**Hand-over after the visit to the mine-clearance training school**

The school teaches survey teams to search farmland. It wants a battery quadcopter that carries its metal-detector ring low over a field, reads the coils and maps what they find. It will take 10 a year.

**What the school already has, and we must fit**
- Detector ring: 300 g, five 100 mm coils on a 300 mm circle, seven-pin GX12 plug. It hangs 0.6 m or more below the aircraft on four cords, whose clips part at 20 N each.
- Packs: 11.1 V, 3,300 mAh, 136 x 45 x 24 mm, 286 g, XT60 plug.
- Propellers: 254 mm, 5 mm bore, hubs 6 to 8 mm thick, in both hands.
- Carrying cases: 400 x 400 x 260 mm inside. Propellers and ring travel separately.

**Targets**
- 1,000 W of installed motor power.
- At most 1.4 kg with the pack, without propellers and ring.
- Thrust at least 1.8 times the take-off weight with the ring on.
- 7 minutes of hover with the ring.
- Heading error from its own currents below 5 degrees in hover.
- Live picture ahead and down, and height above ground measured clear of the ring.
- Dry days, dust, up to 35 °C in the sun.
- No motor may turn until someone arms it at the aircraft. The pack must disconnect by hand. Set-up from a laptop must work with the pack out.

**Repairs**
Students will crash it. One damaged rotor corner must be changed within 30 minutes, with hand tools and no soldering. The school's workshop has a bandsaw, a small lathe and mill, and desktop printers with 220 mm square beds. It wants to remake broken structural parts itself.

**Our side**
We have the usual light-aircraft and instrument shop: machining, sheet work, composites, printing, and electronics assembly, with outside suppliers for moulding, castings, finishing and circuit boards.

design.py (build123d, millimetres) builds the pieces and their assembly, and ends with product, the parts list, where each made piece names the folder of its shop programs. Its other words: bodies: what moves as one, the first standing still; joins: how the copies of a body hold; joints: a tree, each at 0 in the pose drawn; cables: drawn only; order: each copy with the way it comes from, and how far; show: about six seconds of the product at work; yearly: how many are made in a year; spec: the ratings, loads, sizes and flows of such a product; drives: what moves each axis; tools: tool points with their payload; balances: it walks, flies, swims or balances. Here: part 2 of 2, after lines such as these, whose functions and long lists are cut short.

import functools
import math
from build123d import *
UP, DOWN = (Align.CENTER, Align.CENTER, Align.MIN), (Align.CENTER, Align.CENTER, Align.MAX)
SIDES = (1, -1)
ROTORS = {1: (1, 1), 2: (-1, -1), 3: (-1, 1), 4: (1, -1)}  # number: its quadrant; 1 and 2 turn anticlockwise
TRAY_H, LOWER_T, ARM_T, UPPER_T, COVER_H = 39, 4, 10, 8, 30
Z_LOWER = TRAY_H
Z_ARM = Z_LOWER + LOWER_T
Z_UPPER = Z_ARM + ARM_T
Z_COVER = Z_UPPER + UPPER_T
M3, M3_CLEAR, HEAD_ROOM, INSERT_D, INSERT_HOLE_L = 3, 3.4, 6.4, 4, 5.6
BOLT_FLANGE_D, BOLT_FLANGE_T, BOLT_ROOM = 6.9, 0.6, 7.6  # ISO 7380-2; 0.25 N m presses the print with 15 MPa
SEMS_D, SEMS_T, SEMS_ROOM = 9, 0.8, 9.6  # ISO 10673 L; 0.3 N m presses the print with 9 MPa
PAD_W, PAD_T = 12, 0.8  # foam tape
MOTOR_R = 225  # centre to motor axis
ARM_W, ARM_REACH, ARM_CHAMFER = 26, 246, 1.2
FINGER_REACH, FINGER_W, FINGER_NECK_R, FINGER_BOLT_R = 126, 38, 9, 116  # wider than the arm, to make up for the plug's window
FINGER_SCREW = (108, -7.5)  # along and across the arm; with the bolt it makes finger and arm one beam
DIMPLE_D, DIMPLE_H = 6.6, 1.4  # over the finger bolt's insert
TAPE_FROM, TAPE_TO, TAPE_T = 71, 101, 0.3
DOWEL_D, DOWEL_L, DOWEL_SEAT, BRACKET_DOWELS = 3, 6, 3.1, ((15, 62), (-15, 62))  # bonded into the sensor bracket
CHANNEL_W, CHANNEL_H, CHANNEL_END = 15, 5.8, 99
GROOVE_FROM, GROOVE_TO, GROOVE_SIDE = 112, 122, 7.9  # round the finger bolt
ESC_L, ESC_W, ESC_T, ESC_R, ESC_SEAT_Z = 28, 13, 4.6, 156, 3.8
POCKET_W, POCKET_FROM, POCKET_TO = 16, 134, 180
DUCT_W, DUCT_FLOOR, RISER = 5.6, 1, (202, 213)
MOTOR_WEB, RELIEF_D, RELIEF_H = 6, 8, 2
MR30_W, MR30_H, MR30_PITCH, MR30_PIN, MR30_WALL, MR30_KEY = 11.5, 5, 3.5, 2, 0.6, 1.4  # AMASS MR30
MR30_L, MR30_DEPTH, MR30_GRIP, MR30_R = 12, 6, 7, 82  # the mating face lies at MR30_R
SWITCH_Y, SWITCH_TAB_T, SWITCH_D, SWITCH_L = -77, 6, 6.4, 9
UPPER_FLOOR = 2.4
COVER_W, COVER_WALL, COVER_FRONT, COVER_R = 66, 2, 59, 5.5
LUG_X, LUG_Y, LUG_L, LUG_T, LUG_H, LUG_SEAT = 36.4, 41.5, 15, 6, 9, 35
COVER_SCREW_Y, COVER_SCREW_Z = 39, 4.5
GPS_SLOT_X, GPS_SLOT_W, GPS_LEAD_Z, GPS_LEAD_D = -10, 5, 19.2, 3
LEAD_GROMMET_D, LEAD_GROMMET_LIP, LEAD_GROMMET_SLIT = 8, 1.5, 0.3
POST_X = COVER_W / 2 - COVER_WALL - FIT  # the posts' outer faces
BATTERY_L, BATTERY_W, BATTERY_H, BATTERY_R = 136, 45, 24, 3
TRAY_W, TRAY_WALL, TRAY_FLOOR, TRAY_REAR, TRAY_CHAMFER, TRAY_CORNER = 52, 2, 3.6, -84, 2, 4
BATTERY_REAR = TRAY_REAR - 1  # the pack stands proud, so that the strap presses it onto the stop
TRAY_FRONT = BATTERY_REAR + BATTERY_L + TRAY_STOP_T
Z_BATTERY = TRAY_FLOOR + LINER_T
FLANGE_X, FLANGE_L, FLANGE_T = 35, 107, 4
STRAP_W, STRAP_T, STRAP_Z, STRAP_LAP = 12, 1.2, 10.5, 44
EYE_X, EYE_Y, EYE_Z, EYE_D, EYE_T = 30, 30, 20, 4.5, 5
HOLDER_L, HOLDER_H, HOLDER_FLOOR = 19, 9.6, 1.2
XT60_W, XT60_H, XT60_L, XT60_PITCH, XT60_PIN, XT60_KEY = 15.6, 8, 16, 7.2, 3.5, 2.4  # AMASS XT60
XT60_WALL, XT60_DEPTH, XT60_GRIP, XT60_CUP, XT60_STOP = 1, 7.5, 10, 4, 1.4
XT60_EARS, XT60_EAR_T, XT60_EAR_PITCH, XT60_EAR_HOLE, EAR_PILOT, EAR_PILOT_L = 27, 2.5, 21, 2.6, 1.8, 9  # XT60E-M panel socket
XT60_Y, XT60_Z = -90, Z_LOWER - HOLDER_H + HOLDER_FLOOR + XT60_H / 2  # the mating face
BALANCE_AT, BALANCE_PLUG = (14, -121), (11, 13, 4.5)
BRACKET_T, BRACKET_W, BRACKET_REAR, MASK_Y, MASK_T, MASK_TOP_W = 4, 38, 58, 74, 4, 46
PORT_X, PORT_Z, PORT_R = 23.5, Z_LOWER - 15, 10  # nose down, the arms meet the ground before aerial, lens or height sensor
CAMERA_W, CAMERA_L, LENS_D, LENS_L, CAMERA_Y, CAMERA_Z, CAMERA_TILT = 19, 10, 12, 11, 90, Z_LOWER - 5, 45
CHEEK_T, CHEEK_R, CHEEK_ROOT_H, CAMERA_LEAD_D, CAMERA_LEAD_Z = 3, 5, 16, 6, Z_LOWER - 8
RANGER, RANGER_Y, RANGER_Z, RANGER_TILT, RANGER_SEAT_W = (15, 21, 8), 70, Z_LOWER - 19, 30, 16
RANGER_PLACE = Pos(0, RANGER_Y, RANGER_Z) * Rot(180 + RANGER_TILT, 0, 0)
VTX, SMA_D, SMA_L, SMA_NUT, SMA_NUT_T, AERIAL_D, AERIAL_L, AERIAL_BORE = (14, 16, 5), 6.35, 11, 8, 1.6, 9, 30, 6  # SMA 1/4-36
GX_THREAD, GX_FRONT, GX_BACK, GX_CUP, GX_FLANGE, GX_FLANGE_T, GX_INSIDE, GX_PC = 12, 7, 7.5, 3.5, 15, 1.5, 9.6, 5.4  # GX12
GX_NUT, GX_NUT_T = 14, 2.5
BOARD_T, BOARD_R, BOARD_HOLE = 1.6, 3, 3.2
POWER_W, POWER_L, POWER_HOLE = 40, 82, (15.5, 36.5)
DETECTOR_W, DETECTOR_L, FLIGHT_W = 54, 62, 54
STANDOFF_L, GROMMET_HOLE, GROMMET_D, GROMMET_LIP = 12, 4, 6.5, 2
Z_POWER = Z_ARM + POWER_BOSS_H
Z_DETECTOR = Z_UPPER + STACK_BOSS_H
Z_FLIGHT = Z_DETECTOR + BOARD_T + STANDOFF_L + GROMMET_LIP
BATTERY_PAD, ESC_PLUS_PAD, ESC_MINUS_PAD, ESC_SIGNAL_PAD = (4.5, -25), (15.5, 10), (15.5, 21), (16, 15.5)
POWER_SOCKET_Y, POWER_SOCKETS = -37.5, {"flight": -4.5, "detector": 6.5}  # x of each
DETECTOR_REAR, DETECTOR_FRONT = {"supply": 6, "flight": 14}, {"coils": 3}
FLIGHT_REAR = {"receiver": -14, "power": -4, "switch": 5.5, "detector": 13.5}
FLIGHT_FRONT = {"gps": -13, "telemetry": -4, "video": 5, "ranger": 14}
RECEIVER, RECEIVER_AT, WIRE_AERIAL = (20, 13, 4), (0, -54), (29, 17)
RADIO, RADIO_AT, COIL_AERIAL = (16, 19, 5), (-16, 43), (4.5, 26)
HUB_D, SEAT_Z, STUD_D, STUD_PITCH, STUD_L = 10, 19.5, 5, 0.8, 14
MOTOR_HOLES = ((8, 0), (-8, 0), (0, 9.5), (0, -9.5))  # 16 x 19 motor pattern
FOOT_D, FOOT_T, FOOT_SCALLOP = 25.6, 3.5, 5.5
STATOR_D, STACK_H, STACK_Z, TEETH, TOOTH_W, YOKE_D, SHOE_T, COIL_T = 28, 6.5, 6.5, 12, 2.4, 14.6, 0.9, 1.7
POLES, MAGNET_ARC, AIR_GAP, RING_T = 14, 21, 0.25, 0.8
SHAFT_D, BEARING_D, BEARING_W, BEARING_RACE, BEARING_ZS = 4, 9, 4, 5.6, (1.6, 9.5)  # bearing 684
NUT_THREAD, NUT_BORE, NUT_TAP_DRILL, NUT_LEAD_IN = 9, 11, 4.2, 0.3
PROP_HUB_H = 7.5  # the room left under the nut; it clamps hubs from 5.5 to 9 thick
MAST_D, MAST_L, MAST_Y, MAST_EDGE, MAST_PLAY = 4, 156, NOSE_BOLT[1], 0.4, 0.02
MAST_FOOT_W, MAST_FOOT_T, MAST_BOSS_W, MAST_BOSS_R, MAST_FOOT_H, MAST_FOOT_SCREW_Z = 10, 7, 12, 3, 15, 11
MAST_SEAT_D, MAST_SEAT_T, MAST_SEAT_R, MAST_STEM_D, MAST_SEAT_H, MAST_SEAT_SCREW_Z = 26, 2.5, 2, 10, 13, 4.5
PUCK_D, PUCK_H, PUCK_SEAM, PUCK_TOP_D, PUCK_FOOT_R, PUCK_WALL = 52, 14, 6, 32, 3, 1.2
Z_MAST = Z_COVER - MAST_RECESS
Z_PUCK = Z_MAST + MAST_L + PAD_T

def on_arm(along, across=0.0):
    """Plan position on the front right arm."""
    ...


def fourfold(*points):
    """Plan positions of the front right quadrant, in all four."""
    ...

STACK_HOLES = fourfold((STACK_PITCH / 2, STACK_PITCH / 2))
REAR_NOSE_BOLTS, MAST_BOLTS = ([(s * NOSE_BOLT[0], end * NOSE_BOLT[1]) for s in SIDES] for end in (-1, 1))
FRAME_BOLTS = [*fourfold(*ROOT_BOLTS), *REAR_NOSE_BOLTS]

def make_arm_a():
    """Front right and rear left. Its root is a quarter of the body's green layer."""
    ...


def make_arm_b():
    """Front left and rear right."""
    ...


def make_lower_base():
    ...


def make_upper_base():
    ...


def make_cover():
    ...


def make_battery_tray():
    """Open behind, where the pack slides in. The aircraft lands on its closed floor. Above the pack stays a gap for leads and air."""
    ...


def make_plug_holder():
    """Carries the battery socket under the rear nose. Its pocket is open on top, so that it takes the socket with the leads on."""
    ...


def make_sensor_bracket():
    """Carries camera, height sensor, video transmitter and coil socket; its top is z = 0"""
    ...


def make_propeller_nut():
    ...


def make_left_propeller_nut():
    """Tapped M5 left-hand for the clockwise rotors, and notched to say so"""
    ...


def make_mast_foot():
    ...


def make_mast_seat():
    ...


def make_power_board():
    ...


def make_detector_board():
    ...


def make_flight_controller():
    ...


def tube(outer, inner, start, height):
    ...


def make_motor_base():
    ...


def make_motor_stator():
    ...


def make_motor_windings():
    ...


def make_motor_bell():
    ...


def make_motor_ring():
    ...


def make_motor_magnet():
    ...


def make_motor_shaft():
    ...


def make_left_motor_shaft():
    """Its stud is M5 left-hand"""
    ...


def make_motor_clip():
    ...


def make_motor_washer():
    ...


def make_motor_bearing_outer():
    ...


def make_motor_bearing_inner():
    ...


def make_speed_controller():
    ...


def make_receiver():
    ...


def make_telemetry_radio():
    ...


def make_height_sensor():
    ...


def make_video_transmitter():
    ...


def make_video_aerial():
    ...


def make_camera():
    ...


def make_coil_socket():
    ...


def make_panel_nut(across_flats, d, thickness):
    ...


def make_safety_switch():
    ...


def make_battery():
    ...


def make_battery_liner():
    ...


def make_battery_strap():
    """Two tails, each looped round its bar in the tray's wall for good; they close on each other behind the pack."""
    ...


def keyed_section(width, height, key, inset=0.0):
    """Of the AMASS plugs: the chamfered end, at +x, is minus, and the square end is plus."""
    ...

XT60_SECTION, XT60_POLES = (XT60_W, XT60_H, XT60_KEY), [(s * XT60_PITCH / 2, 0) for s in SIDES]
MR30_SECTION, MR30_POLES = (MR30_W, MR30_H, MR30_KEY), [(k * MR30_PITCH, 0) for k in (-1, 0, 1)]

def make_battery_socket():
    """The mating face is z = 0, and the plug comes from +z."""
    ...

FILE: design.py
def make_battery_plug():
    with BuildPart() as plug:
        extrude(keyed_section(*XT60_SECTION), XT60_GRIP)
        chamfer(plug.edges().group_by(Axis.Z)[-1], 0.8)
        with Locations(*[(0, s * XT60_H / 2, XT60_GRIP / 2) for s in SIDES]):
            Box(9, 0.8, 5, mode=Mode.SUBTRACT)  # finger grips
        extrude(keyed_section(*XT60_SECTION, XT60_WALL), -XT60_DEPTH + 0.2)
        with Locations(*XT60_POLES):
            Cylinder(XT60_PIN / 2, XT60_DEPTH, align=DOWN, mode=Mode.SUBTRACT)
    return plug.part


def make_arm_plug():
    """On the speed controller's leads: plus, signal, minus. The mating face is z = 0"""
    with BuildPart() as plug:
        extrude(keyed_section(*MR30_SECTION), -MR30_L)
        extrude(keyed_section(*MR30_SECTION, MR30_WALL), -MR30_DEPTH, mode=Mode.SUBTRACT)
        with Locations(*[(x, y, -1) for x, y in MR30_POLES]):
            Cylinder(MR30_PIN / 2, MR30_DEPTH, align=DOWN)
    return plug.part


def make_arm_socket():
    """On the power board's leads, with its live contacts sunk"""
    with BuildPart() as socket:
        extrude(keyed_section(*MR30_SECTION), MR30_GRIP)
        extrude(keyed_section(*MR30_SECTION, MR30_WALL), -MR30_DEPTH + 0.2)
        with Locations(*MR30_POLES):
            Cylinder(MR30_PIN / 2, MR30_DEPTH, align=DOWN, mode=Mode.SUBTRACT)
    return socket.part


def make_balance_plug():
    width, length, height = BALANCE_PLUG
    with BuildPart() as plug:
        Box(width, length, height - 0.8, align=(Align.CENTER, Align.MAX, Align.MIN))
        with Locations(*[(s * 3, -length / 2) for s in SIDES]):
            Box(1, length / 2, height, align=UP)  # keys
        with Locations(*[(x, -length, 2) for x in (-3.75, -1.25, 1.25, 3.75)]):
            Box(1, 8, 1, mode=Mode.SUBTRACT)
    return plug.part


def make_tape_band():
    """Wound tight, from the finger's edges up to the arm's shoulders."""
    height = LOWER_T + ARM_T
    with BuildPart() as band:
        for grow, mode in ((TAPE_T, Mode.ADD), (0, Mode.SUBTRACT)):
            side = [(FINGER_W / 2 + grow, -grow), (FINGER_W / 2 + grow, LOWER_T + 0.3 * grow),
                    (ARM_W / 2 + 0.8 * grow, height - ARM_CHAMFER + 0.6 * grow), (ARM_W / 2 - ARM_CHAMFER + 0.4 * grow, height + grow)]
            with BuildSketch(Plane.YZ.offset(TAPE_FROM)):
                Polygon(*side, *[(-y, z) for y, z in side[::-1]], align=None)
            extrude(amount=TAPE_TO - TAPE_FROM, mode=mode)
    return band.part


def make_mast():
    with BuildPart() as mast:
        Cylinder(MAST_D / 2 - MAST_PLAY, MAST_L, align=UP)
        chamfer(mast.edges().filter_by(GeomType.CIRCLE), 0.3)
    return mast.part


def make_gps_dish():
    with BuildPart() as dish:
        Cylinder(PUCK_D / 2, PUCK_SEAM, align=UP)
        fillet(dish.edges().sort_by(Axis.Z)[0], PUCK_FOOT_R)
        with Locations((0, 0, PUCK_WALL)):
            Cone(PUCK_D / 2 - PUCK_FOOT_R, PUCK_D / 2 - PUCK_WALL, PUCK_SEAM - PUCK_WALL, align=UP, mode=Mode.SUBTRACT)
        with PolarLocations(PUCK_D / 3, 4, start_angle=45):
            Cylinder(2, PUCK_SEAM - 2, align=UP)  # bosses under the board
    return dish.part


def make_gps_dome():
    with BuildPart() as dome:
        for wall, mode in ((0, Mode.ADD), (PUCK_WALL, Mode.SUBTRACT)):
            rim, crown, top = PUCK_D / 2 - wall, PUCK_TOP_D / 2, PUCK_H - wall
            with BuildSketch(Plane.XZ):
                with BuildLine():
                    Polyline((crown, top), (0, top), (0, PUCK_SEAM), (rim, PUCK_SEAM), (rim, PUCK_SEAM + 1))
                    RadiusArc((rim, PUCK_SEAM + 1), (crown, top), -12 + wall)
                make_face()
            revolve(axis=Axis.Z, mode=mode)
    return dome.part


def make_gps_board():
    with BuildPart() as board:
        with Locations((0, 0, PUCK_SEAM - 2)):
            Cylinder(PUCK_D / 2 - 4, BOARD_T, align=UP)
            Box(16, 12, 2.4, align=DOWN)  # receiver
            Box(25, 25, BOARD_T + 4, align=UP)  # patch aerial
    return board.part


def make_foam_pad():
    with BuildPart() as pad:
        Box(PAD_W, PAD_W, PAD_T, align=UP)
    return pad.part


def make_gps_pad():
    return tube(MAST_SEAT_D - 1, 0, 0, PAD_T)


def make_grommet(bore, hole, wall, outer, lip):
    with BuildPart() as grommet:
        with Locations((0, 0, -lip), (0, 0, wall)):
            Cylinder(outer / 2, lip, align=UP)
        Cylinder(hole / 2, wall, align=UP)
        Cylinder(bore / 2, 2 * (wall + lip), mode=Mode.SUBTRACT)
    return grommet.part


def make_lead_grommet():
    """Split, so that it goes round a lead that has its plug on."""
    ring = make_grommet(GPS_LEAD_D, GPS_SLOT_W, COVER_WALL, LEAD_GROMMET_D, LEAD_GROMMET_LIP)
    with BuildPart() as grommet:
        add(ring)
        Box(LEAD_GROMMET_SLIT, LEAD_GROMMET_D, 2 * LEAD_GROMMET_D, align=(Align.CENTER, Align.MAX, Align.CENTER), mode=Mode.SUBTRACT)
    return grommet.part


# ================================================================ Standard parts


def make_screw(d, length, head_d, head_h, key, domed):
    with BuildPart() as screw:
        Cylinder(head_d / 2, head_h, align=UP)
        fillet(screw.edges().sort_by(Axis.Z)[-1], 0.8 * head_h if domed else 0.3)
        Cylinder(d / 2, length, align=DOWN)
        chamfer(screw.edges().sort_by(Axis.Z)[0], 0.12 * d)
        with BuildSketch(Plane.XY.offset(head_h)):
            RegularPolygon(key / 2, 6, major_radius=False)
        extrude(amount=-0.6 * head_h, mode=Mode.SUBTRACT)
    return screw.part


def button_screw(length):
    return make_screw(M3, length, 5.7, 1.65, 2, True)


def make_flanged_screw(length):
    """ISO 7380-2."""
    screw = make_screw(M3, length, 5.2, 1.65, 2, True)
    with BuildPart() as flanged:
        add(screw)
        Cylinder(BOLT_FLANGE_D / 2, BOLT_FLANGE_T, align=UP)
    return flanged.part


def make_motor_screw():
    """ISO 4762 M3 x 10 with its captive washer, which bears at z = 0."""
    screw = make_screw(M3, 10, 5.5, 3, 2.5, False)
    with BuildPart() as sems:
        Cylinder(SEMS_D / 2, SEMS_T, align=UP)
        with Locations((0, 0, SEMS_T)):
            add(screw)
    return sems.part


def make_ear_screw():
    """2.2 x 9.5, pan head, for plastics."""
    with BuildPart() as screw:
        Cylinder(2.1, 1.83, align=UP)
        fillet(screw.edges().sort_by(Axis.Z)[-1], 0.75)
        Cylinder(1.1, 7.74, align=DOWN)
        with Locations((0, 0, -7.74)):
            Cone(0.2, 1.1, 1.76, align=DOWN)
        with Locations(*[Pos(0, 0, 1.83) * Rot(0, 0, turn) for turn in (0, 90)]):
            Box(2.2, 0.5, 1, align=DOWN, mode=Mode.SUBTRACT)
    return screw.part


def make_dowel():
    with BuildPart() as dowel:
        Cylinder(DOWEL_D / 2, DOWEL_L, align=UP)
        chamfer(dowel.edges().filter_by(GeomType.CIRCLE), 0.3)
    return dowel.part


def make_set_screw(length):
    with BuildPart() as screw:
        Cylinder(M3 / 2, length, align=DOWN)
        chamfer(screw.edges().sort_by(Axis.Z)[0], 0.36)
        with BuildSketch():
            RegularPolygon(0.75, 6, major_radius=False)
        extrude(amount=-1.5, mode=Mode.SUBTRACT)
    return screw.part


def make_insert(length):
    return tube(INSERT_D, M3, -length, length)


def make_standoff():
    with BuildPart() as standoff:
        with BuildSketch():
            RegularPolygon(5.5 / 2, 6, major_radius=False)
        extrude(amount=STANDOFF_L)
        Cylinder(M3 / 2, 6, align=DOWN)
        chamfer(standoff.edges().sort_by(Axis.Z)[0], 0.3)
        with Locations((0, 0, STANDOFF_L)):
            Cylinder(M3 / 2, 6, align=DOWN, mode=Mode.SUBTRACT)
    return standoff.part


# ================================================================ Places

FLIP, FORWARD, BACKWARD = Rot(180, 0, 0), Rot(-90, 0, 0), Rot(90, 0, 0)
MOTOR_XY = fourfold(on_arm(MOTOR_R))
MOTORS = [Pos(x, y, Z_UPPER) for x, y in MOTOR_XY]
ARM_WAYS = [Rot(0, 0, math.degrees(math.atan2(sy, sx))) for sx, sy in ROTORS.values()]
COVER_SCREWS = [(sx, Pos(0, sy * COVER_SCREW_Y, Z_COVER + COVER_SCREW_Z) * Rot(0, sx * 90, 0)) for sx, sy in ROTORS.values()]
XT60_PLACE = Pos(0, XT60_Y, XT60_Z) * BACKWARD
Z_MR30 = Z_ARM + CHANNEL_H - PAD_T - MR30_H / 2
ARM_PLUGS = [way * Pos(MR30_R, 0, Z_MR30) * Rot(-sx * sy * 90, 0, 0) * Rot(0, -90, 0) for way, (sx, sy) in zip(ARM_WAYS, ROTORS.values())]  # turned over in the mirrored arms
CAMERA_PLACE = Pos(0, CAMERA_Y, CAMERA_Z) * Rot(-90 - CAMERA_TILT, 0, 0)
Z_DECK = Z_UPPER + UPPER_FLOOR
Z_MAST_SEAT = Z_MAST + MAST_L - MAST_SEAT_H
Z_BRACKET = Z_LOWER - BRACKET_T

if __name__ == "__main__":
    arm_a, arm_b, pad = make_arm_a(), make_arm_b(), make_foam_pad()
    motor_base, stator, windings, bell, ring = make_motor_base(), make_motor_stator(), make_motor_windings(), make_motor_bell(), make_motor_ring()
    magnet, shaft, clip, washer = make_motor_magnet(), make_motor_shaft(), make_motor_clip(), make_motor_washer()
    outer_ring, inner_ring, esc = make_motor_bearing_outer(), make_motor_bearing_inner(), make_speed_controller()
    nut, left_nut = make_propeller_nut(), make_left_propeller_nut()
    bolt, flanged = {length: button_screw(length) for length in (6, 8, 10)}, {length: make_flanged_screw(length) for length in (8, 12, 25, 30)}
    motor_screw, camera_screw, ear_screw, dowel = make_motor_screw(), make_screw(2, 6, 3.8, 2, 1.5, False), make_ear_screw(), make_dowel()
    short_insert, long_insert, standoff = make_insert(4), make_insert(6), make_standoff()
    grommet = make_grommet(M3 + 0.1, GROMMET_HOLE, BOARD_T, GROMMET_D, GROMMET_LIP)
    band, arm_plug, arm_socket, left_shaft = make_tape_band(), make_arm_plug(), make_arm_socket(), make_left_motor_shaft()
    assembly = Compound(children=[
        Pos(0, 0, Z_LOWER) * make_lower_base(),  # Lower base-1
        Pos(0, 0, Z_ARM) * arm_a,  # Front right arm-1
        Pos(0, 0, Z_ARM) * Rot(0, 0, 180) * arm_a,  # Rear left arm-1
        Pos(0, 0, Z_ARM) * arm_b,  # Front left arm-1
        Pos(0, 0, Z_ARM) * Rot(0, 0, 180) * arm_b,  # Rear right arm-1
        Pos(0, 0, Z_UPPER) * make_upper_base(),  # Upper base-1
        Pos(0, 0, Z_COVER) * make_cover(),  # Cover-1
        Location() * make_battery_tray(),  # Battery tray-1
        Pos(0, 0, Z_LOWER - HOLDER_H) * make_plug_holder(),  # Plug holder-1
        Pos(0, 0, Z_LOWER) * make_sensor_bracket(),  # Sensor bracket-1
        *[ARM_WAYS[k] * Pos(0, 0, Z_LOWER) * band for k in (0, 2)],  # Tape band
        *[m * motor_base for m in MOTORS],  # Motor base
        *[m * stator for m in MOTORS],  # Motor stator
        *[m * windings for m in MOTORS],  # Motor windings
        *[m * Pos(0, 0, z) * outer_ring for m in MOTORS for z in BEARING_ZS],  # Motor bearing outer ring
        *[m * Pos(0, 0, z) * inner_ring for m in MOTORS for z in BEARING_ZS],  # Motor bearing inner ring
        *[m * shaft for m in MOTORS[:2]],  # Motor shaft
        *[m * left_shaft for m in MOTORS[2:]],  # Left-hand motor shaft
        *[m * washer for m in MOTORS],  # Motor washer
        *[m * clip for m in MOTORS],  # Motor clip
        *[m * bell for m in MOTORS],  # Motor bell
        *[m * ring for m in MOTORS],  # Motor ring
        *[m * Rot(0, 0, k * 360 / POLES) * magnet for m in MOTORS for k in range(POLES)],  # Motor magnet
        *[m * Pos(0, 0, SEAT_Z + PROP_HUB_H) * nut for m in MOTORS[:2]],  # Propeller nut
        *[m * Pos(0, 0, SEAT_Z + PROP_HUB_H) * left_nut for m in MOTORS[2:]],  # Left-hand propeller nut
        *[m * Pos(x, y, -MOTOR_WEB) * FLIP * motor_screw for m in MOTORS for x, y in MOTOR_HOLES],  # Motor screw
        *[way * Pos(ESC_R, 0, Z_ARM + ESC_SEAT_Z - PAD_T) * FLIP * esc for way in ARM_WAYS],  # Speed controller
        *[way * Pos(ESC_R, 0, Z_ARM + ESC_SEAT_Z - PAD_T) * pad for way in ARM_WAYS],  # Foam pad
        *[place * arm_plug for place in ARM_PLUGS],  # Arm plug
        *[place * arm_socket for place in ARM_PLUGS],  # Arm socket
        *[way * Pos(FINGER_BOLT_R, 0, Z_LOWER) * FLIP * flanged[12] for way in ARM_WAYS],  # Finger bolt
        *[Pos(x, y, Z_LOWER) * FLIP * flanged[8] for x, y in fourfold(on_arm(*FINGER_SCREW))],  # Finger screw
        *[Pos(x, y, Z_LOWER - FLANGE_T) * FLIP * flanged[25] for x, y in FRAME_BOLTS],  # Frame bolt
        *[Pos(x, y, Z_BRACKET) * FLIP * flanged[30] for x, y in MAST_BOLTS],  # Mast bolt
        *[Pos(x, y, Z_LOWER - DOWEL_L / 2) * dowel for x, y in BRACKET_DOWELS],  # Bracket dowel
        Pos(0, 0, Z_POWER) * make_power_board(),  # Power board-1
        *[Pos(x, y, Z_POWER) * short_insert for x, y in fourfold(POWER_HOLE)],  # Short insert
        *[Pos(x, y, Z_POWER + BOARD_T) * bolt[6] for x, y in fourfold(POWER_HOLE)],  # Power board screw
        *[Pos(x, y, Z_DETECTOR) * long_insert for x, y in STACK_HOLES],  # Long insert
        *[way * Pos(FINGER_BOLT_R, 0, Z_UPPER - DIMPLE_H) * long_insert for way in ARM_WAYS],  # Long insert
        *[Pos(x, y, Z_COVER) * long_insert for x, y in FRAME_BOLTS],  # Long insert
        Pos(0, 0, Z_DETECTOR) * make_detector_board(),  # Detector board-1
        *[Pos(x, y, Z_DETECTOR + BOARD_T) * standoff for x, y in STACK_HOLES],  # Standoff
        Pos(0, 0, Z_FLIGHT) * make_flight_controller(),  # Flight controller-1
        *[Pos(x, y, Z_FLIGHT) * grommet for x, y in STACK_HOLES],  # Grommet
        *[Pos(x, y, Z_FLIGHT + BOARD_T + GROMMET_LIP) * bolt[10] for x, y in STACK_HOLES],  # Stack screw
        *[place * Pos(0, 0, POST_X) * short_insert for _, place in COVER_SCREWS],  # Short insert
        *[Pos(x, y, Z_ARM) * FLIP * short_insert for x, y in fourfold(on_arm(*FINGER_SCREW))],  # Short insert
        *[place * Pos(0, 0, LUG_SEAT) * bolt[8] for _, place in COVER_SCREWS],  # Cover screw
        Pos(GPS_SLOT_X, COVER_FRONT, Z_COVER + GPS_LEAD_Z) * BACKWARD * make_lead_grommet(),  # Lead grommet-1
        Pos(*RECEIVER_AT, Z_DECK) * pad,  # Foam pad-5
        Pos(*RECEIVER_AT, Z_DECK + PAD_T) * make_receiver(),  # Receiver-1
        Pos(*RADIO_AT, Z_DECK) * pad,  # Foam pad-6
        Pos(*RADIO_AT, Z_DECK + PAD_T) * make_telemetry_radio(),  # Telemetry radio-1
        RANGER_PLACE * pad,  # Foam pad-7
        RANGER_PLACE * Pos(0, 0, PAD_T) * make_height_sensor(),  # Height sensor-1
        *[way * Pos(MR30_R + MR30_L / 2, 0, Z_ARM + CHANNEL_H - PAD_T) * pad for way in ARM_WAYS],  # Foam pad
        CAMERA_PLACE * make_camera(),  # Camera-1
        *[Pos(s * (CAMERA_W / 2 + CHEEK_T), CAMERA_Y, CAMERA_Z) * Rot(0, s * 90, 0) * camera_screw for s in SIDES],  # Camera screw
        Pos(-PORT_X, MASK_Y, PORT_Z) * FORWARD * make_video_transmitter(),  # Video transmitter-1
        Pos(-PORT_X, MASK_Y + MASK_T, PORT_Z) * FORWARD * make_panel_nut(SMA_NUT, SMA_D, SMA_NUT_T),  # Video transmitter nut-1
        Pos(-PORT_X, MASK_Y + MASK_T + SMA_NUT_T, PORT_Z) * FORWARD * make_video_aerial(),  # Video aerial-1
        Pos(PORT_X, MASK_Y + MASK_T, PORT_Z) * FORWARD * make_coil_socket(),  # Coil socket-1
        Pos(PORT_X, MASK_Y, PORT_Z) * BACKWARD * make_panel_nut(GX_NUT, GX_THREAD, GX_NUT_T),  # Coil socket nut-1
        Pos(0, SWITCH_Y, Z_ARM + ARM_T / 2) * BACKWARD * make_safety_switch(),  # Safety switch-1
        Pos(0, BATTERY_REAR + BATTERY_L - BATTERY_R, TRAY_FLOOR) * make_battery_liner(),  # Tray liner-1
        Pos(0, BATTERY_REAR, Z_BATTERY) * make_battery(),  # Battery-1
        Pos(0, 0, STRAP_Z) * make_battery_strap(),  # Battery strap-1
        XT60_PLACE * make_battery_socket(),  # Battery socket-1
        *[XT60_PLACE * Pos(s * XT60_EAR_PITCH / 2) * ear_screw for s in SIDES],  # Socket screw
        XT60_PLACE * make_battery_plug(),  # Battery plug-1
        Pos(*BALANCE_AT, 0) * make_balance_plug(),  # Balance plug-1
        Pos(0, MAST_Y, Z_MAST) * make_mast_foot(),  # Mast foot-1
        Pos(0, MAST_Y, Z_MAST) * make_mast(),  # Mast-1
        Pos(0, MAST_Y + MAST_D / 2 + 4 - MAST_PLAY, Z_MAST + MAST_FOOT_SCREW_Z) * FORWARD * make_set_screw(4),  # Foot set screw-1
        Pos(0, MAST_Y, Z_MAST_SEAT) * make_mast_seat(),  # Mast seat-1
        Pos(0, MAST_Y + MAST_D / 2 + 3 - MAST_PLAY, Z_MAST_SEAT + MAST_SEAT_SCREW_Z) * FORWARD * make_set_screw(3),  # Seat set screw-1
        Pos(0, MAST_Y, Z_PUCK - PAD_T) * make_gps_pad(),  # GPS pad-1
        Pos(0, MAST_Y, Z_PUCK) * make_gps_dish(),  # GPS dish-1
        Pos(0, MAST_Y, Z_PUCK) * make_gps_board(),  # GPS board-1
        Pos(0, MAST_Y, Z_PUCK) * make_gps_dome(),  # GPS dome-1
    ])

# ================================================================ Wiring

X, Y, Z = Vector(1, 0, 0), Vector(0, 1, 0), Vector(0, 0, 1)
RED, BLACK, BLUE, YELLOW, WHITE = "#d0202a rubber", "black rubber", "#2f6fd6 rubber", "#e0b020 rubber", "white rubber"


def lead(d, finish, *stations):
    """A cable on the frame through (point, direction) stations."""
    return {"d": d, "finish": finish, "through": [["frame", list(at), list(Vector(way).normalized())] for at, way in stations]}


def cores(d, finishes, *stations):
    """Wires that run together, evenly spaced round one way."""
    radius, wires = 0.52 * d / math.sin(math.pi / len(finishes)), [[] for _ in finishes]
    last = Vector(stations[0][1]).normalized()
    side = Z if abs(last.Z) < 0.9 else X
    for at, way in stations:
        way = Vector(way).normalized()
        side = (side - (last + way) * (side.dot(way) / (1 + last.dot(way)))).normalized()  # carried round the bend without twist
        for k, wire in enumerate(wires):
            turn = 2 * math.pi * k / len(wires)
            wire.append((Vector(at) + (side * math.cos(turn) + way.cross(side) * math.sin(turn)) * radius, way))
        last = way
    return [lead(d, finish, *wire) for finish, wire in zip(finishes, wires)]


def arm_leads(sx, sy):
    """Power board to the arm's plug, round the finger bolt to the speed controller, and on through the duct to the windings."""
    def at(along, across, z=Z_ARM + 3):
        x, y = on_arm(along, across)
        return sx * x, sy * y, z

    out, rise, z_esc, z_duct = Vector(sx, sy, 0), RISER[1] - 2.7, Z_ARM + ESC_SEAT_Z - PAD_T - 1.5, Z_ARM + (DUCT_FLOOR + CHANNEL_H) / 2
    leads = []
    for (x, y), d, finish, pole, (aside, high) in ((ESC_PLUS_PAD, 3, RED, -1, (-1.2, 1.6)), (ESC_SIGNAL_PAD, 1.2, WHITE, 0, (-1.8, 4.6)), (ESC_MINUS_PAD, 3, BLACK, 1, (1.2, 4.1))):
        across = pole * MR30_PITCH
        leads.append(lead(d, finish, ((sx * x, sy * y, Z_POWER - d / 2), out), (at(MR30_R - MR30_GRIP, across, Z_MR30), out)))
        leads.append(lead(d, finish, (at(MR30_R + MR30_L, across, Z_MR30), out), *[(at(along, GROOVE_SIDE + aside, Z_ARM + high), out) for along in (GROOVE_FROM + 1, GROOVE_TO)],
                          (at(ESC_R - ESC_L / 2, across, z_esc), out)))
    return leads + cores(2.3, [BLACK] * 3, (at(ESC_R + ESC_L / 2, 0, z_esc), out), (at(POCKET_TO, 0, z_duct - 0.3), out), (at(RISER[0], 0, z_duct - 0.3), out),
                         (at(rise, 0, Z_UPPER + 0.5), out * 0.15 + Z), (at(rise + 1, 0, Z_UPPER + STACK_Z - COIL_T), out * 0.15 + Z))


SERIAL, THREE, PAIR = [RED, BLACK, YELLOW, WHITE], [RED, BLACK, YELLOW], [RED, BLACK]
Z_FLIGHT_PLUG, Z_DETECTOR_PLUG, Z_POWER_PLUG = Z_FLIGHT + BOARD_T + 1, Z_DETECTOR + BOARD_T + 1, Z_POWER + BOARD_T
FLIGHT_END, DETECTOR_END, POLE_X, PLUG_END = FLIGHT_W / 2, DETECTOR_L / 2, XT60_PITCH / 2, XT60_Y - XT60_GRIP
RANGER_SOCKET = RANGER_PLACE * Pos(0, RANGER[1] / 2, PAD_T + RANGER[2] / 2)
RED_JOINT, BLACK_JOINT = ((4, -129, 21), (-1, 0, 0.5)), ((6, -126, 16), (-0.6, 0, 0.8))

# Rails
#   11.1 V, 88 A peak: battery > XT60 (the hard isolation) > power board's shunt and planes > an MR30 plug and a 30 A speed controller in each arm > three phases to its motor (22 A peak)
#     on XT60 and MR30 red goes to the square end and black to the chamfered one
#     the pack has no fuse or cut-off, which would stop all four motors in the air: the flight controller reads volts and amps, and lands at 10.5 V
#   11.1 V, 1 A: power board's self-resetting fuse and choke > detector board's 5 V regulator > its processor and amplifier
#   3.3 V, 0.2 A: a second regulator behind that one > reservoir > five coils in turn, through the GX12 socket; their flyback is clamped under 50 V
#   5 V, 1 A: power board's converter > flight controller > GPS and compass, receiver, telemetry radio, height sensor, buzzer, video transmitter > camera
#   5 V, 0.4 A, on the bench: USB > diode > flight controller and the same units but video; a transistor shuts the way back to the power board, so the motor rail stays dead
#   3.3 V, 0.2 A: flight controller's regulator > processor, gyroscope, barometer, the safety switch's lamp
# Signals
#   motors 1 to 4: timer outputs > eight-way lead > power board > a white wire to each speed controller; no encoders and no brakes
#   safety switch: an input of the flight controller, which holds all four outputs off until it is pressed; the receiver's cut channel does the same
#   GPS, receiver, telemetry, video and detector: a serial port each; compass and height sensor: I2C; battery volts and amps: two analogue inputs
# Nothing is soldered on the airframe: the power board gets its leads, XT60 and MR30 sockets on a preheated bench, and each speed controller its motor and plug on the loose arm
# The other leads end in keyed JST plugs, with supply and ground on the same pins wherever two are alike; only the boards' sockets are drawn
cables = [
    *[cable for sx, sy in ROTORS.values() for cable in arm_leads(sx, sy)],
    # battery to its plug: fine-stranded silicone wire in a tight loop, red and black, the last part of each in a blue sleeve
    lead(4, RED, ((16, BATTERY_REAR, 24), -Y), ((15, -117, 21), -Y), RED_JOINT),
    lead(4.2, BLUE, RED_JOINT, ((-POLE_X, -116, 30), (0, 1, 0.6)), ((-POLE_X, PLUG_END, XT60_Z), Y)),
    lead(4, BLACK, ((11, BATTERY_REAR, 20), -Y), ((11, -114, 11), -Y), BLACK_JOINT),
    lead(4.2, BLUE, BLACK_JOINT, ((POLE_X - 1, -117, 29), (0, 1, 0.8)), ((POLE_X, PLUG_END, XT60_Z), Y)),
    *cores(1.1, [RED, RED, RED, BLACK], ((18, BATTERY_REAR, 19), -Y), ((*BALANCE_AT, 2), -Y)),
    # socket to power board
    *[lead(4, finish, ((s * POLE_X, XT60_Y + XT60_L + XT60_CUP, XT60_Z), Y), ((s * BATTERY_PAD[0], -52, XT60_Z), Y), ((s * BATTERY_PAD[0], BATTERY_PAD[1], Z_POWER - 2), Y))
      for s, finish in ((-1, RED), (1, BLACK))],
    # power board to flight controller and to detector board
    *cores(0.9, [*PAIR, YELLOW, BLUE, *[WHITE] * 4], ((POWER_SOCKETS["flight"], POWER_SOCKET_Y, Z_POWER_PLUG), Z), ((POWER_SOCKETS["flight"], POWER_SOCKET_Y, Z_FLIGHT_PLUG - 10), Z),
           ((FLIGHT_REAR["power"], -FLIGHT_END, Z_FLIGHT_PLUG), Y)),

    *cores(1.1, PAIR, ((POWER_SOCKETS["detector"], POWER_SOCKET_Y, Z_POWER_PLUG), Z), ((POWER_SOCKETS["detector"], POWER_SOCKET_Y, Z_DETECTOR_PLUG - 6.5), Z),
           ((DETECTOR_REAR["supply"], -DETECTOR_END, Z_DETECTOR_PLUG), Y)),
    # detector board to flight controller, and its screened cable to the coil socket
    *cores(0.9, [BLACK, BLUE, YELLOW, WHITE], ((DETECTOR_REAR["flight"], -DETECTOR_END, Z_DETECTOR_PLUG), -Y), ((DETECTOR_REAR["flight"], -38.5, Z_COVER + 11.5), Z),
           ((FLIGHT_REAR["detector"], -FLIGHT_END, Z_FLIGHT_PLUG), Y)),
    lead(3, BLACK, ((DETECTOR_FRONT["coils"], DETECTOR_END, Z_DETECTOR_PLUG + 1.5), Y), ((3.2, 43.5, Z_UPPER), -Z), ((3.2, 44, Z_ARM + 2), -Z), ((14, 49, Z_LOWER - 5), (1, 0.6, -0.1)),
         ((PORT_X, MASK_Y + MASK_T - GX_BACK - GX_CUP, PORT_Z), (0, 1, -0.5))),
    # flight controller's rear edge: receiver and safety switch
    *cores(0.9, SERIAL, ((FLIGHT_REAR["receiver"], -FLIGHT_END, Z_FLIGHT_PLUG), -Y), ((-12, -39, Z_COVER + 8), -Z), ((-7, RECEIVER_AT[1] + RECEIVER[1] / 2, Z_DECK + PAD_T + 1.5), -Y)),
    *cores(0.9, THREE, ((FLIGHT_REAR["switch"], -FLIGHT_END, Z_FLIGHT_PLUG), -Y), ((2.5, -41, Z_COVER + 6), -Z), ((2.5, -42, Z_UPPER + 1), -Z), ((1, -49, Z_ARM + ARM_T / 2), -Y),
           ((0, SWITCH_Y + SWITCH_L, Z_ARM + ARM_T / 2), -Y)),
    # flight controller's front edge: GPS, telemetry, video, height sensor
    lead(GPS_LEAD_D, BLACK, ((FLIGHT_FRONT["gps"], FLIGHT_END, Z_FLIGHT_PLUG), Y), *[((GPS_SLOT_X, COVER_FRONT + y, Z_COVER + GPS_LEAD_Z), Y) for y in (-5, 2)],
         ((-10, 76, Z_COVER + 40), Z), ((-15, 78, Z_COVER + 77), Z), ((-12, 80, Z_PUCK), Z)),
    *cores(0.9, SERIAL, ((FLIGHT_FRONT["telemetry"], FLIGHT_END, Z_FLIGHT_PLUG), Y), ((-12, 39, Z_COVER + 8), -Z), ((-12, 39, Z_DECK + PAD_T + RADIO[2]), -Z)),
    *cores(0.9, SERIAL, ((FLIGHT_FRONT["video"], FLIGHT_END, Z_FLIGHT_PLUG), Y), ((-3, 46, Z_COVER + 2), -Z), ((-3.5, 46, Z_ARM), -Z), ((-12, 50, Z_LOWER - 5.5), (-1, 0.6, -0.1)),
           ((-PORT_X, MASK_Y - VTX[2], PORT_Z), Y)),
    *cores(0.9, SERIAL, ((FLIGHT_FRONT["ranger"], FLIGHT_END, Z_FLIGHT_PLUG), Y), ((0.5, 49, Z_COVER + 2), -Z), ((0, 49, Z_ARM), -Z),
           ((0, TRAY_FRONT + 2.5, Z_BATTERY + BATTERY_H - 2), -Z), ((0, TRAY_FRONT + 2.5, RANGER_Z - 4), -Z), (RANGER_SOCKET.position, RANGER_SOCKET.y_axis.direction * -1)),
    # camera to video transmitter
    *cores(0.9, THREE, ((CAMERA_PLACE * Pos(0, 0, -CAMERA_L / 2)).position, (0, -1, 0.4)), ((0, MASK_Y + 3, CAMERA_LEAD_Z + 1), (0, -1, -0.3)), ((-7, 69.5, CAMERA_LEAD_Z), -X),
           ((VTX[0] / 2 - PORT_X, MASK_Y - VTX[2] / 2, PORT_Z + 3), -X - Z)),
]

# ================================================================ Product


def copies(name, *numbers):
    return [f"{name}-{n}" for n in numbers]


def of_motor(n, **parts):
    """The copies in motor n of each part, given with its count in one motor."""
    return [f"Motor {part.replace('_', ' ')}-{(n - 1) * count + k + 1}" for part, count in parts.items() for k in range(count)]


def fixed_part(n):
    return of_motor(n, base=1, stator=1, windings=1, bearing_outer_ring=2)


def moving_part(n):
    return [*of_motor(n, bell=1, ring=1, magnet=POLES, bearing_inner_ring=2, washer=1, clip=1), SHAFTS[n]]


def put(names, way=None, travel=40, **more):
    return {"put": [names] if isinstance(names, str) else names, **({"from": list(way), "travel": travel} if way else {}), **more}


def thread(male, d, pitch, start, end, **more):
    return {"male": male, "d": d, "pitch": pitch, "from": list(start), "to": list(end), **more}


def printed(folder, finish):
    return {"folder": folder, "material": "ASA", "finish": finish}  # PLA would soften in the sun, and by the motors and the video transmitter


def unit(name, material, finish, grams, **more):
    return {"bought": name, "material": material, "finish": finish, "grams": grams, **more}


def flanged_screw(length, grams):
    return unit(f"flanged button head socket screw M3 x {length}, ISO 7380-2, 10.9, with locking patch", "steel", "blackened steel", grams, threads=[thread(True, M3, 0.5, (0, 0, 0), (0, 0, -length))])


MOTOR = "brushless outrunner motor 2806.5, 920 KV, 11.1 V, 250 W, 22 A, bought in CW and CCW pairs: one with a right-hand and one with a left-hand M5 stud"
GPS = "GPS and compass puck M8N, 5 V, 52 mm"
GX12 = "GX12 panel socket with its nut, 7 pins, 125 V, 3 A"
DARK_GREEN, LIGHT_GREEN = "#079447 plastic", "#33b81e plastic"
ARMS = {1: "Front right arm-1", 2: "Rear left arm-1", 3: "Front left arm-1", 4: "Rear right arm-1"}
NUTS = {1: "Propeller nut-1", 2: "Propeller nut-2", 3: "Left-hand propeller nut-1", 4: "Left-hand propeller nut-2"}
SHAFTS = {1: "Motor shaft-1", 2: "Motor shaft-2", 3: "Left-hand motor shaft-1", 4: "Left-hand motor shaft-2"}
FOUR = (1, 2, 3, 4)
DECK_INSERTS = copies("Long insert", *FOUR, *range(9, 9 + len(FRAME_BOLTS)))
RIGHT, LEFT = [n for n in FOUR if ROTORS[n][0] > 0], [n for n in FOUR if ROTORS[n][0] < 0]
TURNING = {1: 1, 2: 1, 3: -1, 4: -1}

product = {
    "name": "Mine-detection quadcopter",
    "yearly": 10,
    "pieces": {
        "Front right arm": printed("arm_a", LIGHT_GREEN),
        "Rear left arm": printed("arm_a", DARK_GREEN),
        "Front left arm": printed("arm_b", LIGHT_GREEN),
        "Rear right arm": printed("arm_b", DARK_GREEN),
        "Lower base": printed("lower_base", "black plastic"),
        "Upper base": printed("upper_base", "black plastic"),
        "Cover": printed("cover", DARK_GREEN),
        "Battery tray": printed("battery_tray", "black plastic"),
        "Plug holder": printed("plug_holder", "black plastic"),
        "Sensor bracket": printed("sensor_bracket", "black plastic"),
        # nuts and studs of rotors 3 and 4 are left-hand, so that each propeller tightens its own nut
        **{name: {"folder": folder, "material": "aluminium 6061-T6", "finish": "#9c9a58 anodised", "threads": [thread(False, STUD_D, STUD_PITCH, (0, 0, 0), (0, 0, NUT_THREAD), hand=hand)]}
           for name, folder, hand in (("Propeller nut", "propeller_nut", "right"), ("Left-hand propeller nut", "left_propeller_nut", "left"))},
        "Mast foot": {"folder": "mast_foot", "material": "aluminium 6061-T6", "finish": "black anodised"},
        "Mast seat": {"folder": "mast_seat", "material": "aluminium 6061-T6", "finish": "black anodised"},
        "Power board": {"folder": "power_board", "material": "FR4", "finish": "black plastic"},
        "Detector board": {"folder": "detector_board", "material": "FR4", "finish": "green plastic"},
        "Flight controller": {"folder": "flight_controller", "material": "FR4", "finish": "blue plastic"},
        "Motor base": unit(MOTOR, "aluminium 7075", "black anodised", 5, threads=[thread(False, M3, 0.5, (x, y, 0), (x, y, FOOT_T)) for x, y in MOTOR_HOLES]),
        "Motor stator": unit(MOTOR, "silicon steel", "dark grey paint", 14),
        "Motor windings": unit(MOTOR, "copper", "copper", 11),
        "Motor bearing outer ring": unit(MOTOR, "steel", "steel", 0.7),
        "Motor bearing inner ring": unit(MOTOR, "steel", "steel", 0.3),
        **{name: unit(MOTOR, "hardened steel", "blackened steel", 4, threads=[thread(True, STUD_D, STUD_PITCH, (0, 0, SEAT_Z), (0, 0, SEAT_Z + STUD_L), hand=hand)])
           for name, hand in (("Motor shaft", "right"), ("Left-hand motor shaft", "left"))},
        "Motor washer": unit(MOTOR, "brass", "brass", 0.05),
        "Motor clip": unit(MOTOR, "spring steel", "blackened steel", 0.1),
        "Motor bell": unit(MOTOR, "aluminium 7075", "#5c4a2c anodised", 3.5),
        "Motor ring": unit(MOTOR, "steel", "#241c18 paint", 5),
        "Motor magnet": unit(MOTOR, "neodymium", "nickel", 0.42),
        "Speed controller": unit("brushless speed controller 30 A, 2S to 4S, sleeved, with leads", "FR4", "#22304a plastic", 12),
        "Arm plug": unit("MR30 plug, male, 3 pins, 15 A, 30 A peak", "PA6", "#e6b446 plastic", 1),
        "Arm socket": unit("MR30 socket, female, 3 pins, 15 A, 30 A peak", "PA6", "#e6b446 plastic", 1),
        "Receiver": unit("radio receiver 2.4 GHz, 5 V, with quarter-wave wire aerial", "FR4", "#303030 plastic", 4),
        "Telemetry radio": unit("telemetry radio 868 MHz, 5 V, 100 mW, with helical aerial", "FR4", "nickel", 6),
        "Height sensor": unit("laser height sensor module, 2 degree beam, 0.2 to 8 m in sunlight, 5 V, I2C", "PC", "black plastic", 2),
        "Camera": unit("FPV camera 19 mm, 5 V, with brass M2 inserts", "ABS", "black plastic", 9, threads=[thread(False, 2, 0.4, (s * CAMERA_W / 2, 0, 0), (s * (CAMERA_W / 2 - 4), 0, 0)) for s in SIDES]),
        "Video transmitter": unit("video transmitter 5.8 GHz, 5 V, 200 mW, SMA", "aluminium", "#a02020 anodised", 7, threads=[thread(True, SMA_D, 0.706, (0, 0, 0), (0, 0, SMA_L))]),
        "Video transmitter nut": unit("SMA bulkhead nut 1/4-36, 8 across the flats", "brass", "brass", 0.3, threads=[thread(False, SMA_D, 0.706, (0, 0, 0), (0, 0, SMA_NUT_T))]),
        "Video aerial": unit("stub aerial 5.8 GHz, SMA", "ABS", "black plastic", 5, threads=[thread(False, SMA_D, 0.706, (0, 0, 0), (0, 0, AERIAL_BORE))]),
        "Coil socket": unit(GX12, "zinc alloy, nickel plated", "nickel", 6.3, threads=[thread(True, GX_THREAD, 1, (0, 0, 0), (0, 0, -GX_BACK))]),
        "Coil socket nut": unit(GX12, "brass, nickel plated", "nickel", 1, threads=[thread(False, GX_THREAD, 1, (0, 0, 0), (0, 0, GX_NUT_T))]),
        "Safety switch": unit("lit push-button safety switch, red, 3.3 V", "PC", "#c83228 plastic", 2),
        "Battery": unit("lithium polymer flight pack 3S, 11.1 V, 3300 mAh, 35C, with balance lead", "lithium polymer", "#18181c plastic", 286),
        "Battery plug": unit("XT60 plug, female, 60 A, 120 A peak", "PA6", "#e6b446 plastic", 4),
        "Battery socket": unit("XT60E-M panel socket with two ears, male, black, 60 A, 120 A peak", "PA6", "black plastic", 5),
        "Balance plug": unit("JST XH plug, 4 pins, in a red sleeve", "PA6", "#a82838 plastic", 1),
        "Battery strap": unit("back-to-back hook-and-loop strap, 12 wide, two lengths of 100", "webbing", "black fabric", 2, flexible=True),
        "Tray liner": unit("self-adhesive foam sheet 40 x 110 x 1.5", "foam", "black foam", 1),
        "Tape band": unit("PVC tape, black, two turns", "PVC", "#1c181c plastic", 1, flexible=True),
        "Foam pad": unit("double-sided foam tape 12 x 12 x 0.8", "foam", "grey foam", 0.05),
        "GPS pad": unit("double-sided foam tape, round, 25 x 0.8", "foam", "black foam", 0.1),
        "Mast": unit(f"pultruded carbon rod {MAST_D} x {MAST_L}", "carbon fibre", "black plastic", 3),
        "GPS dish": unit(GPS, "ABS", "#242226 plastic", 5),
        "GPS board": unit(GPS, "FR4", "#c8b89a plastic", 22),
        "GPS dome": unit(GPS, "ABS", "#242226 plastic", 4),
        "Grommet": unit("damping grommet M3 for a 4 mm hole, 1.6 mm board", "silicone", "#3070d0 rubber", 0.15),
        "Lead grommet": unit("split cable grommet, 3 bore, for a 5 mm hole in a 2 mm wall", "rubber", "black rubber", 0.2),
        "Standoff": unit("brass board spacer M3 x 12, male-female", "brass", "brass", 2.67,
                         threads=[thread(True, M3, 0.5, (0, 0, -0.75), (0, 0, -6)), thread(False, M3, 0.5, (0, 0, STANDOFF_L), (0, 0, STANDOFF_L - 6))]),
        "Motor screw": unit("socket cap screw M3 x 10 with captive 9 mm washer, ISO 10644, with locking patch", "steel", "blackened steel", 1.3,
                            threads=[thread(True, M3, 0.5, (0, 0, 0), (0, 0, SEMS_T - 10))]),
        "Finger screw": flanged_screw(8, 0.7),
        "Finger bolt": flanged_screw(12, 0.9),
        "Frame bolt": flanged_screw(25, 1.6),
        "Mast bolt": flanged_screw(30, 1.9),
        # the machine screws below have a dry locking patch too (DIN 267-28), which their names leave out
        "Camera screw": {"bought": "ISO4762 M2x6"},
        "Power board screw": {"bought": "ISO7380 M3x6"},
        "Cover screw": {"bought": "ISO7380 M3x8"},
        "Stack screw": {"bought": "ISO7380 M3x10"},
        "Foot set screw": {"bought": "ISO4026 M3x4"},
        "Seat set screw": {"bought": "ISO4026 M3x3"},
        "Socket screw": {"bought": "TAPPING 2.2x9.5"},
        "Bracket dowel": {"bought": "ISO2338 3x6"},
        "Short insert": {"bought": "INSERT M3x4"},
        "Long insert": {"bought": "INSERT M3x6"},
    },
    "bodies": {"frame": ["Lower base-1"], **{f"rotor {n}": [*moving_part(n), NUTS[n]] for n in FOUR}},
    "joins": [
        *[[f"Short insert-{n}", "Lower base-1", "press"] for n in FOUR],
        *[[f"Short insert-{n + 4}", "Upper base-1", "press"] for n in FOUR],
        *[[f"Short insert-{n + 8}", ARMS[n], "press"] for n in FOUR],
        *[[insert, "Upper base-1", "press"] for insert in DECK_INSERTS],
        *[[f"Long insert-{n + 4}", ARMS[n], "press"] for n in FOUR],
        *[[dowel, "Sensor bracket-1", "glue"] for dowel in copies("Bracket dowel", 1, 2)],
        *[[f"Foam pad-{n + 7}", other, "glue"] for n in FOUR for other in (ARMS[n], f"Arm plug-{n}")],
        *[[f"Foam pad-{n}", other, "glue"] for n in FOUR for other in (ARMS[n], f"Speed controller-{n}")],
        *[["Foam pad-5", other, "glue"] for other in ("Upper base-1", "Receiver-1")],
        *[["Foam pad-6", other, "glue"] for other in ("Upper base-1", "Telemetry radio-1")],
        *[["Foam pad-7", other, "glue"] for other in ("Sensor bracket-1", "Height sensor-1")],
        *[["GPS pad-1", other, "glue"] for other in ("Mast seat-1", "GPS dish-1")],
        ["Tape band-1", ARMS[1], "glue"],
        ["Tape band-2", ARMS[3], "glue"],
        ["Safety switch-1", "Lower base-1", "glue"],
        ["Tray liner-1", "Battery tray-1", "glue"],
        # the strap closes by hooks and loops, and the plugs hold by their sprung contacts: all come off by hand
        *[["Battery strap-1", other, "tie"] for other in ("Battery tray-1", "Battery-1")],
        ["Battery plug-1", "Battery socket-1", "press"],
        *[[f"Arm socket-{n}", f"Arm plug-{n}", "press"] for n in FOUR],
    ],
    "joints": [{"name": f"rotor {n}", "type": "hinge", "on": "frame", "moves": f"rotor {n}", "at": [x, y, Z_UPPER + STACK_Z], "axis": [0, 0, 1]} for n, (x, y) in zip(FOUR, MOTOR_XY)],
    # 920 rpm/V gives 10.4 mN m an ampere: 15 A steadily, 22 A at most, 10,200 rpm on 11.1 V
    # a 254 mm propeller lifts 8.5 N at 7,400 rpm for 0.14 N m and 14 A: four lift twice the 1.66 kg of aircraft, propellers and coil ring
    "drives": [{"joint": f"rotor {n}", "by": [f"Motor stator-{n}", f"Motor bell-{n}"], "rated": 0.16, "peak": 0.23, "speed": 61200, "brake": False} for n in FOUR],
    "tools": [{"on": "Battery tray-1", "at": [0, 0, EYE_Z], "payload_kg": 0.3}],  # the coil ring, midway between the four cord eyes
    "balances": True,
    "cables": cables,
    "order": [
        put("Lower base-1"),
        put(copies("Short insert", *FOUR), Z),
        put("Safety switch-1", -Y),
        put("Power board-1", Z),  # with all its leads on: the battery socket drops edgewise through the rear window, and the arm sockets through the fingers' windows
        put(copies("Power board screw", *FOUR), Z),
        *[step for n in FOUR for step in (
            {"group": f"arm {n}", "steps": [
                put(ARMS[n]),
                put(f"Short insert-{n + 8}", -Z),
                put(f"Long insert-{n + 4}", Z),
                put([*fixed_part(n), *moving_part(n)], Z),
                put(of_motor(n, screw=4), -Z),
                put(copies("Foam pad", n, n + 7), -Z),
                put([f"Speed controller-{n}", f"Arm plug-{n}"], -Z),
            ]},
            put(f"@arm {n}", Z, 60),
            put([f"Finger bolt-{n}", f"Finger screw-{n}"], -Z),
            put(f"Arm socket-{n}", path=[list(Vector(*ROTORS[n]).normalized() * -(MR30_DEPTH + 1)), [0, 0, -30]]),
        )],
        {"group": "deck", "steps": [
            put("Upper base-1"),
            put(DECK_INSERTS, Z),
            put(copies("Short insert", *[n + 4 for n in RIGHT]), X),
            put(copies("Short insert", *[n + 4 for n in LEFT]), -X),
        ]},
        put("@deck", Z, 60),
        {"group": "socket", "steps": [put("Plug holder-1"), put("Battery socket-1", Z), put(copies("Socket screw", 1, 2), -Y)]},
        put("@socket", -Z),
        put(copies("Frame bolt", 9, 10), -Z),
        {"group": "sensors", "steps": [
            put("Sensor bracket-1"),
            put(copies("Bracket dowel", 1, 2), Z),
            put("Foam pad-7", RANGER_PLACE.z_axis.direction),
            put("Height sensor-1", RANGER_PLACE.z_axis.direction),
            put("Camera-1", Y),
            put("Camera screw-1", X),
            put("Camera screw-2", -X),
            put("Coil socket-1", Y),
            put("Coil socket nut-1", -Y),
            put("Video transmitter-1", -Y),
            put("Video transmitter nut-1", Y),
            put("Video aerial-1", Y),
        ]},
        put("Mast foot-1", Z),  # the frame is turned on its back onto the foot; bracket and tray then lie on their pilots while they are bolted
        put("@sensors", -Z, 50),
        put(copies("Mast bolt", 1, 2), -Z, 65),
        {"group": "tray", "steps": [put("Battery tray-1"), put("Tray liner-1", path=[[0, 0, 1], [0, -150, 0]]), put("Battery strap-1", in_place="threaded")]},
        put("@tray", -Z, 50),
        put(copies("Frame bolt", *range(1, 9)), -Z, 65),
        put(copies("Foam pad", 5, 6), Z),
        put(["Receiver-1", "Telemetry radio-1"], Z),
        put("Detector board-1", Z),
        put(copies("Standoff", *FOUR), Z),
        {"group": "controller", "steps": [put("Flight controller-1"), put(copies("Grommet", *FOUR), Z)]},
        put("@controller", Z),
        put(copies("Stack screw", *FOUR), Z),
        put("Mast-1", Z),
        put("Foot set screw-1", Y),
        put("Mast seat-1", Z),
        put("Seat set screw-1", Y),
        put("GPS pad-1", Z),
        put(["GPS dish-1", "GPS board-1", "GPS dome-1"], Z),  # its lead is plugged in while the boards lie open
        {"group": "cover", "steps": [put("Cover-1"), put("Lead grommet-1", -Z)]},  # the split grommet goes round that lead and up the cover's slot
        put("@cover", path=[[0, 0, 40], [0, -150, 0]]),
        put(copies("Cover screw", *RIGHT), X),
        put(copies("Cover screw", *LEFT), -X),
        put(copies("Tape band", 1, 2), in_place="wound"),
        put([*NUTS.values()], Z),  # run on by hand for carrying; they are tightened only on propellers
        put("Battery-1", -Y, 150),  # between the strap's open tails, which then close behind it
        put("Balance plug-1", -Y),
        put("Battery plug-1", -Y),
    ],
    "show": [
        *[{"move": {f"rotor {n}": TURNING[n] * 360}, "seconds": 0.6} for n in FOUR],
        {"move": {f"rotor {n}": TURNING[n] * 1800 for n in FOUR}, "seconds": 2},
        {"move": {f"rotor {n}": TURNING[n] * (3600 - TURNING[n] * 360) for n in FOUR}, "seconds": 2, "steady": True},
    ],
    "spec": {
        "grams": 1270,
        "volts": 11.1,
        "watts": 1000,
        "loads": [*[{"on": f"Motor base-{n}", "newtons": 8.5, "way": [0, 0, 1]} for n in FOUR], {"on": "Battery tray-1", "newtons": 12, "way": [0, 0, -1]}],
    },
}
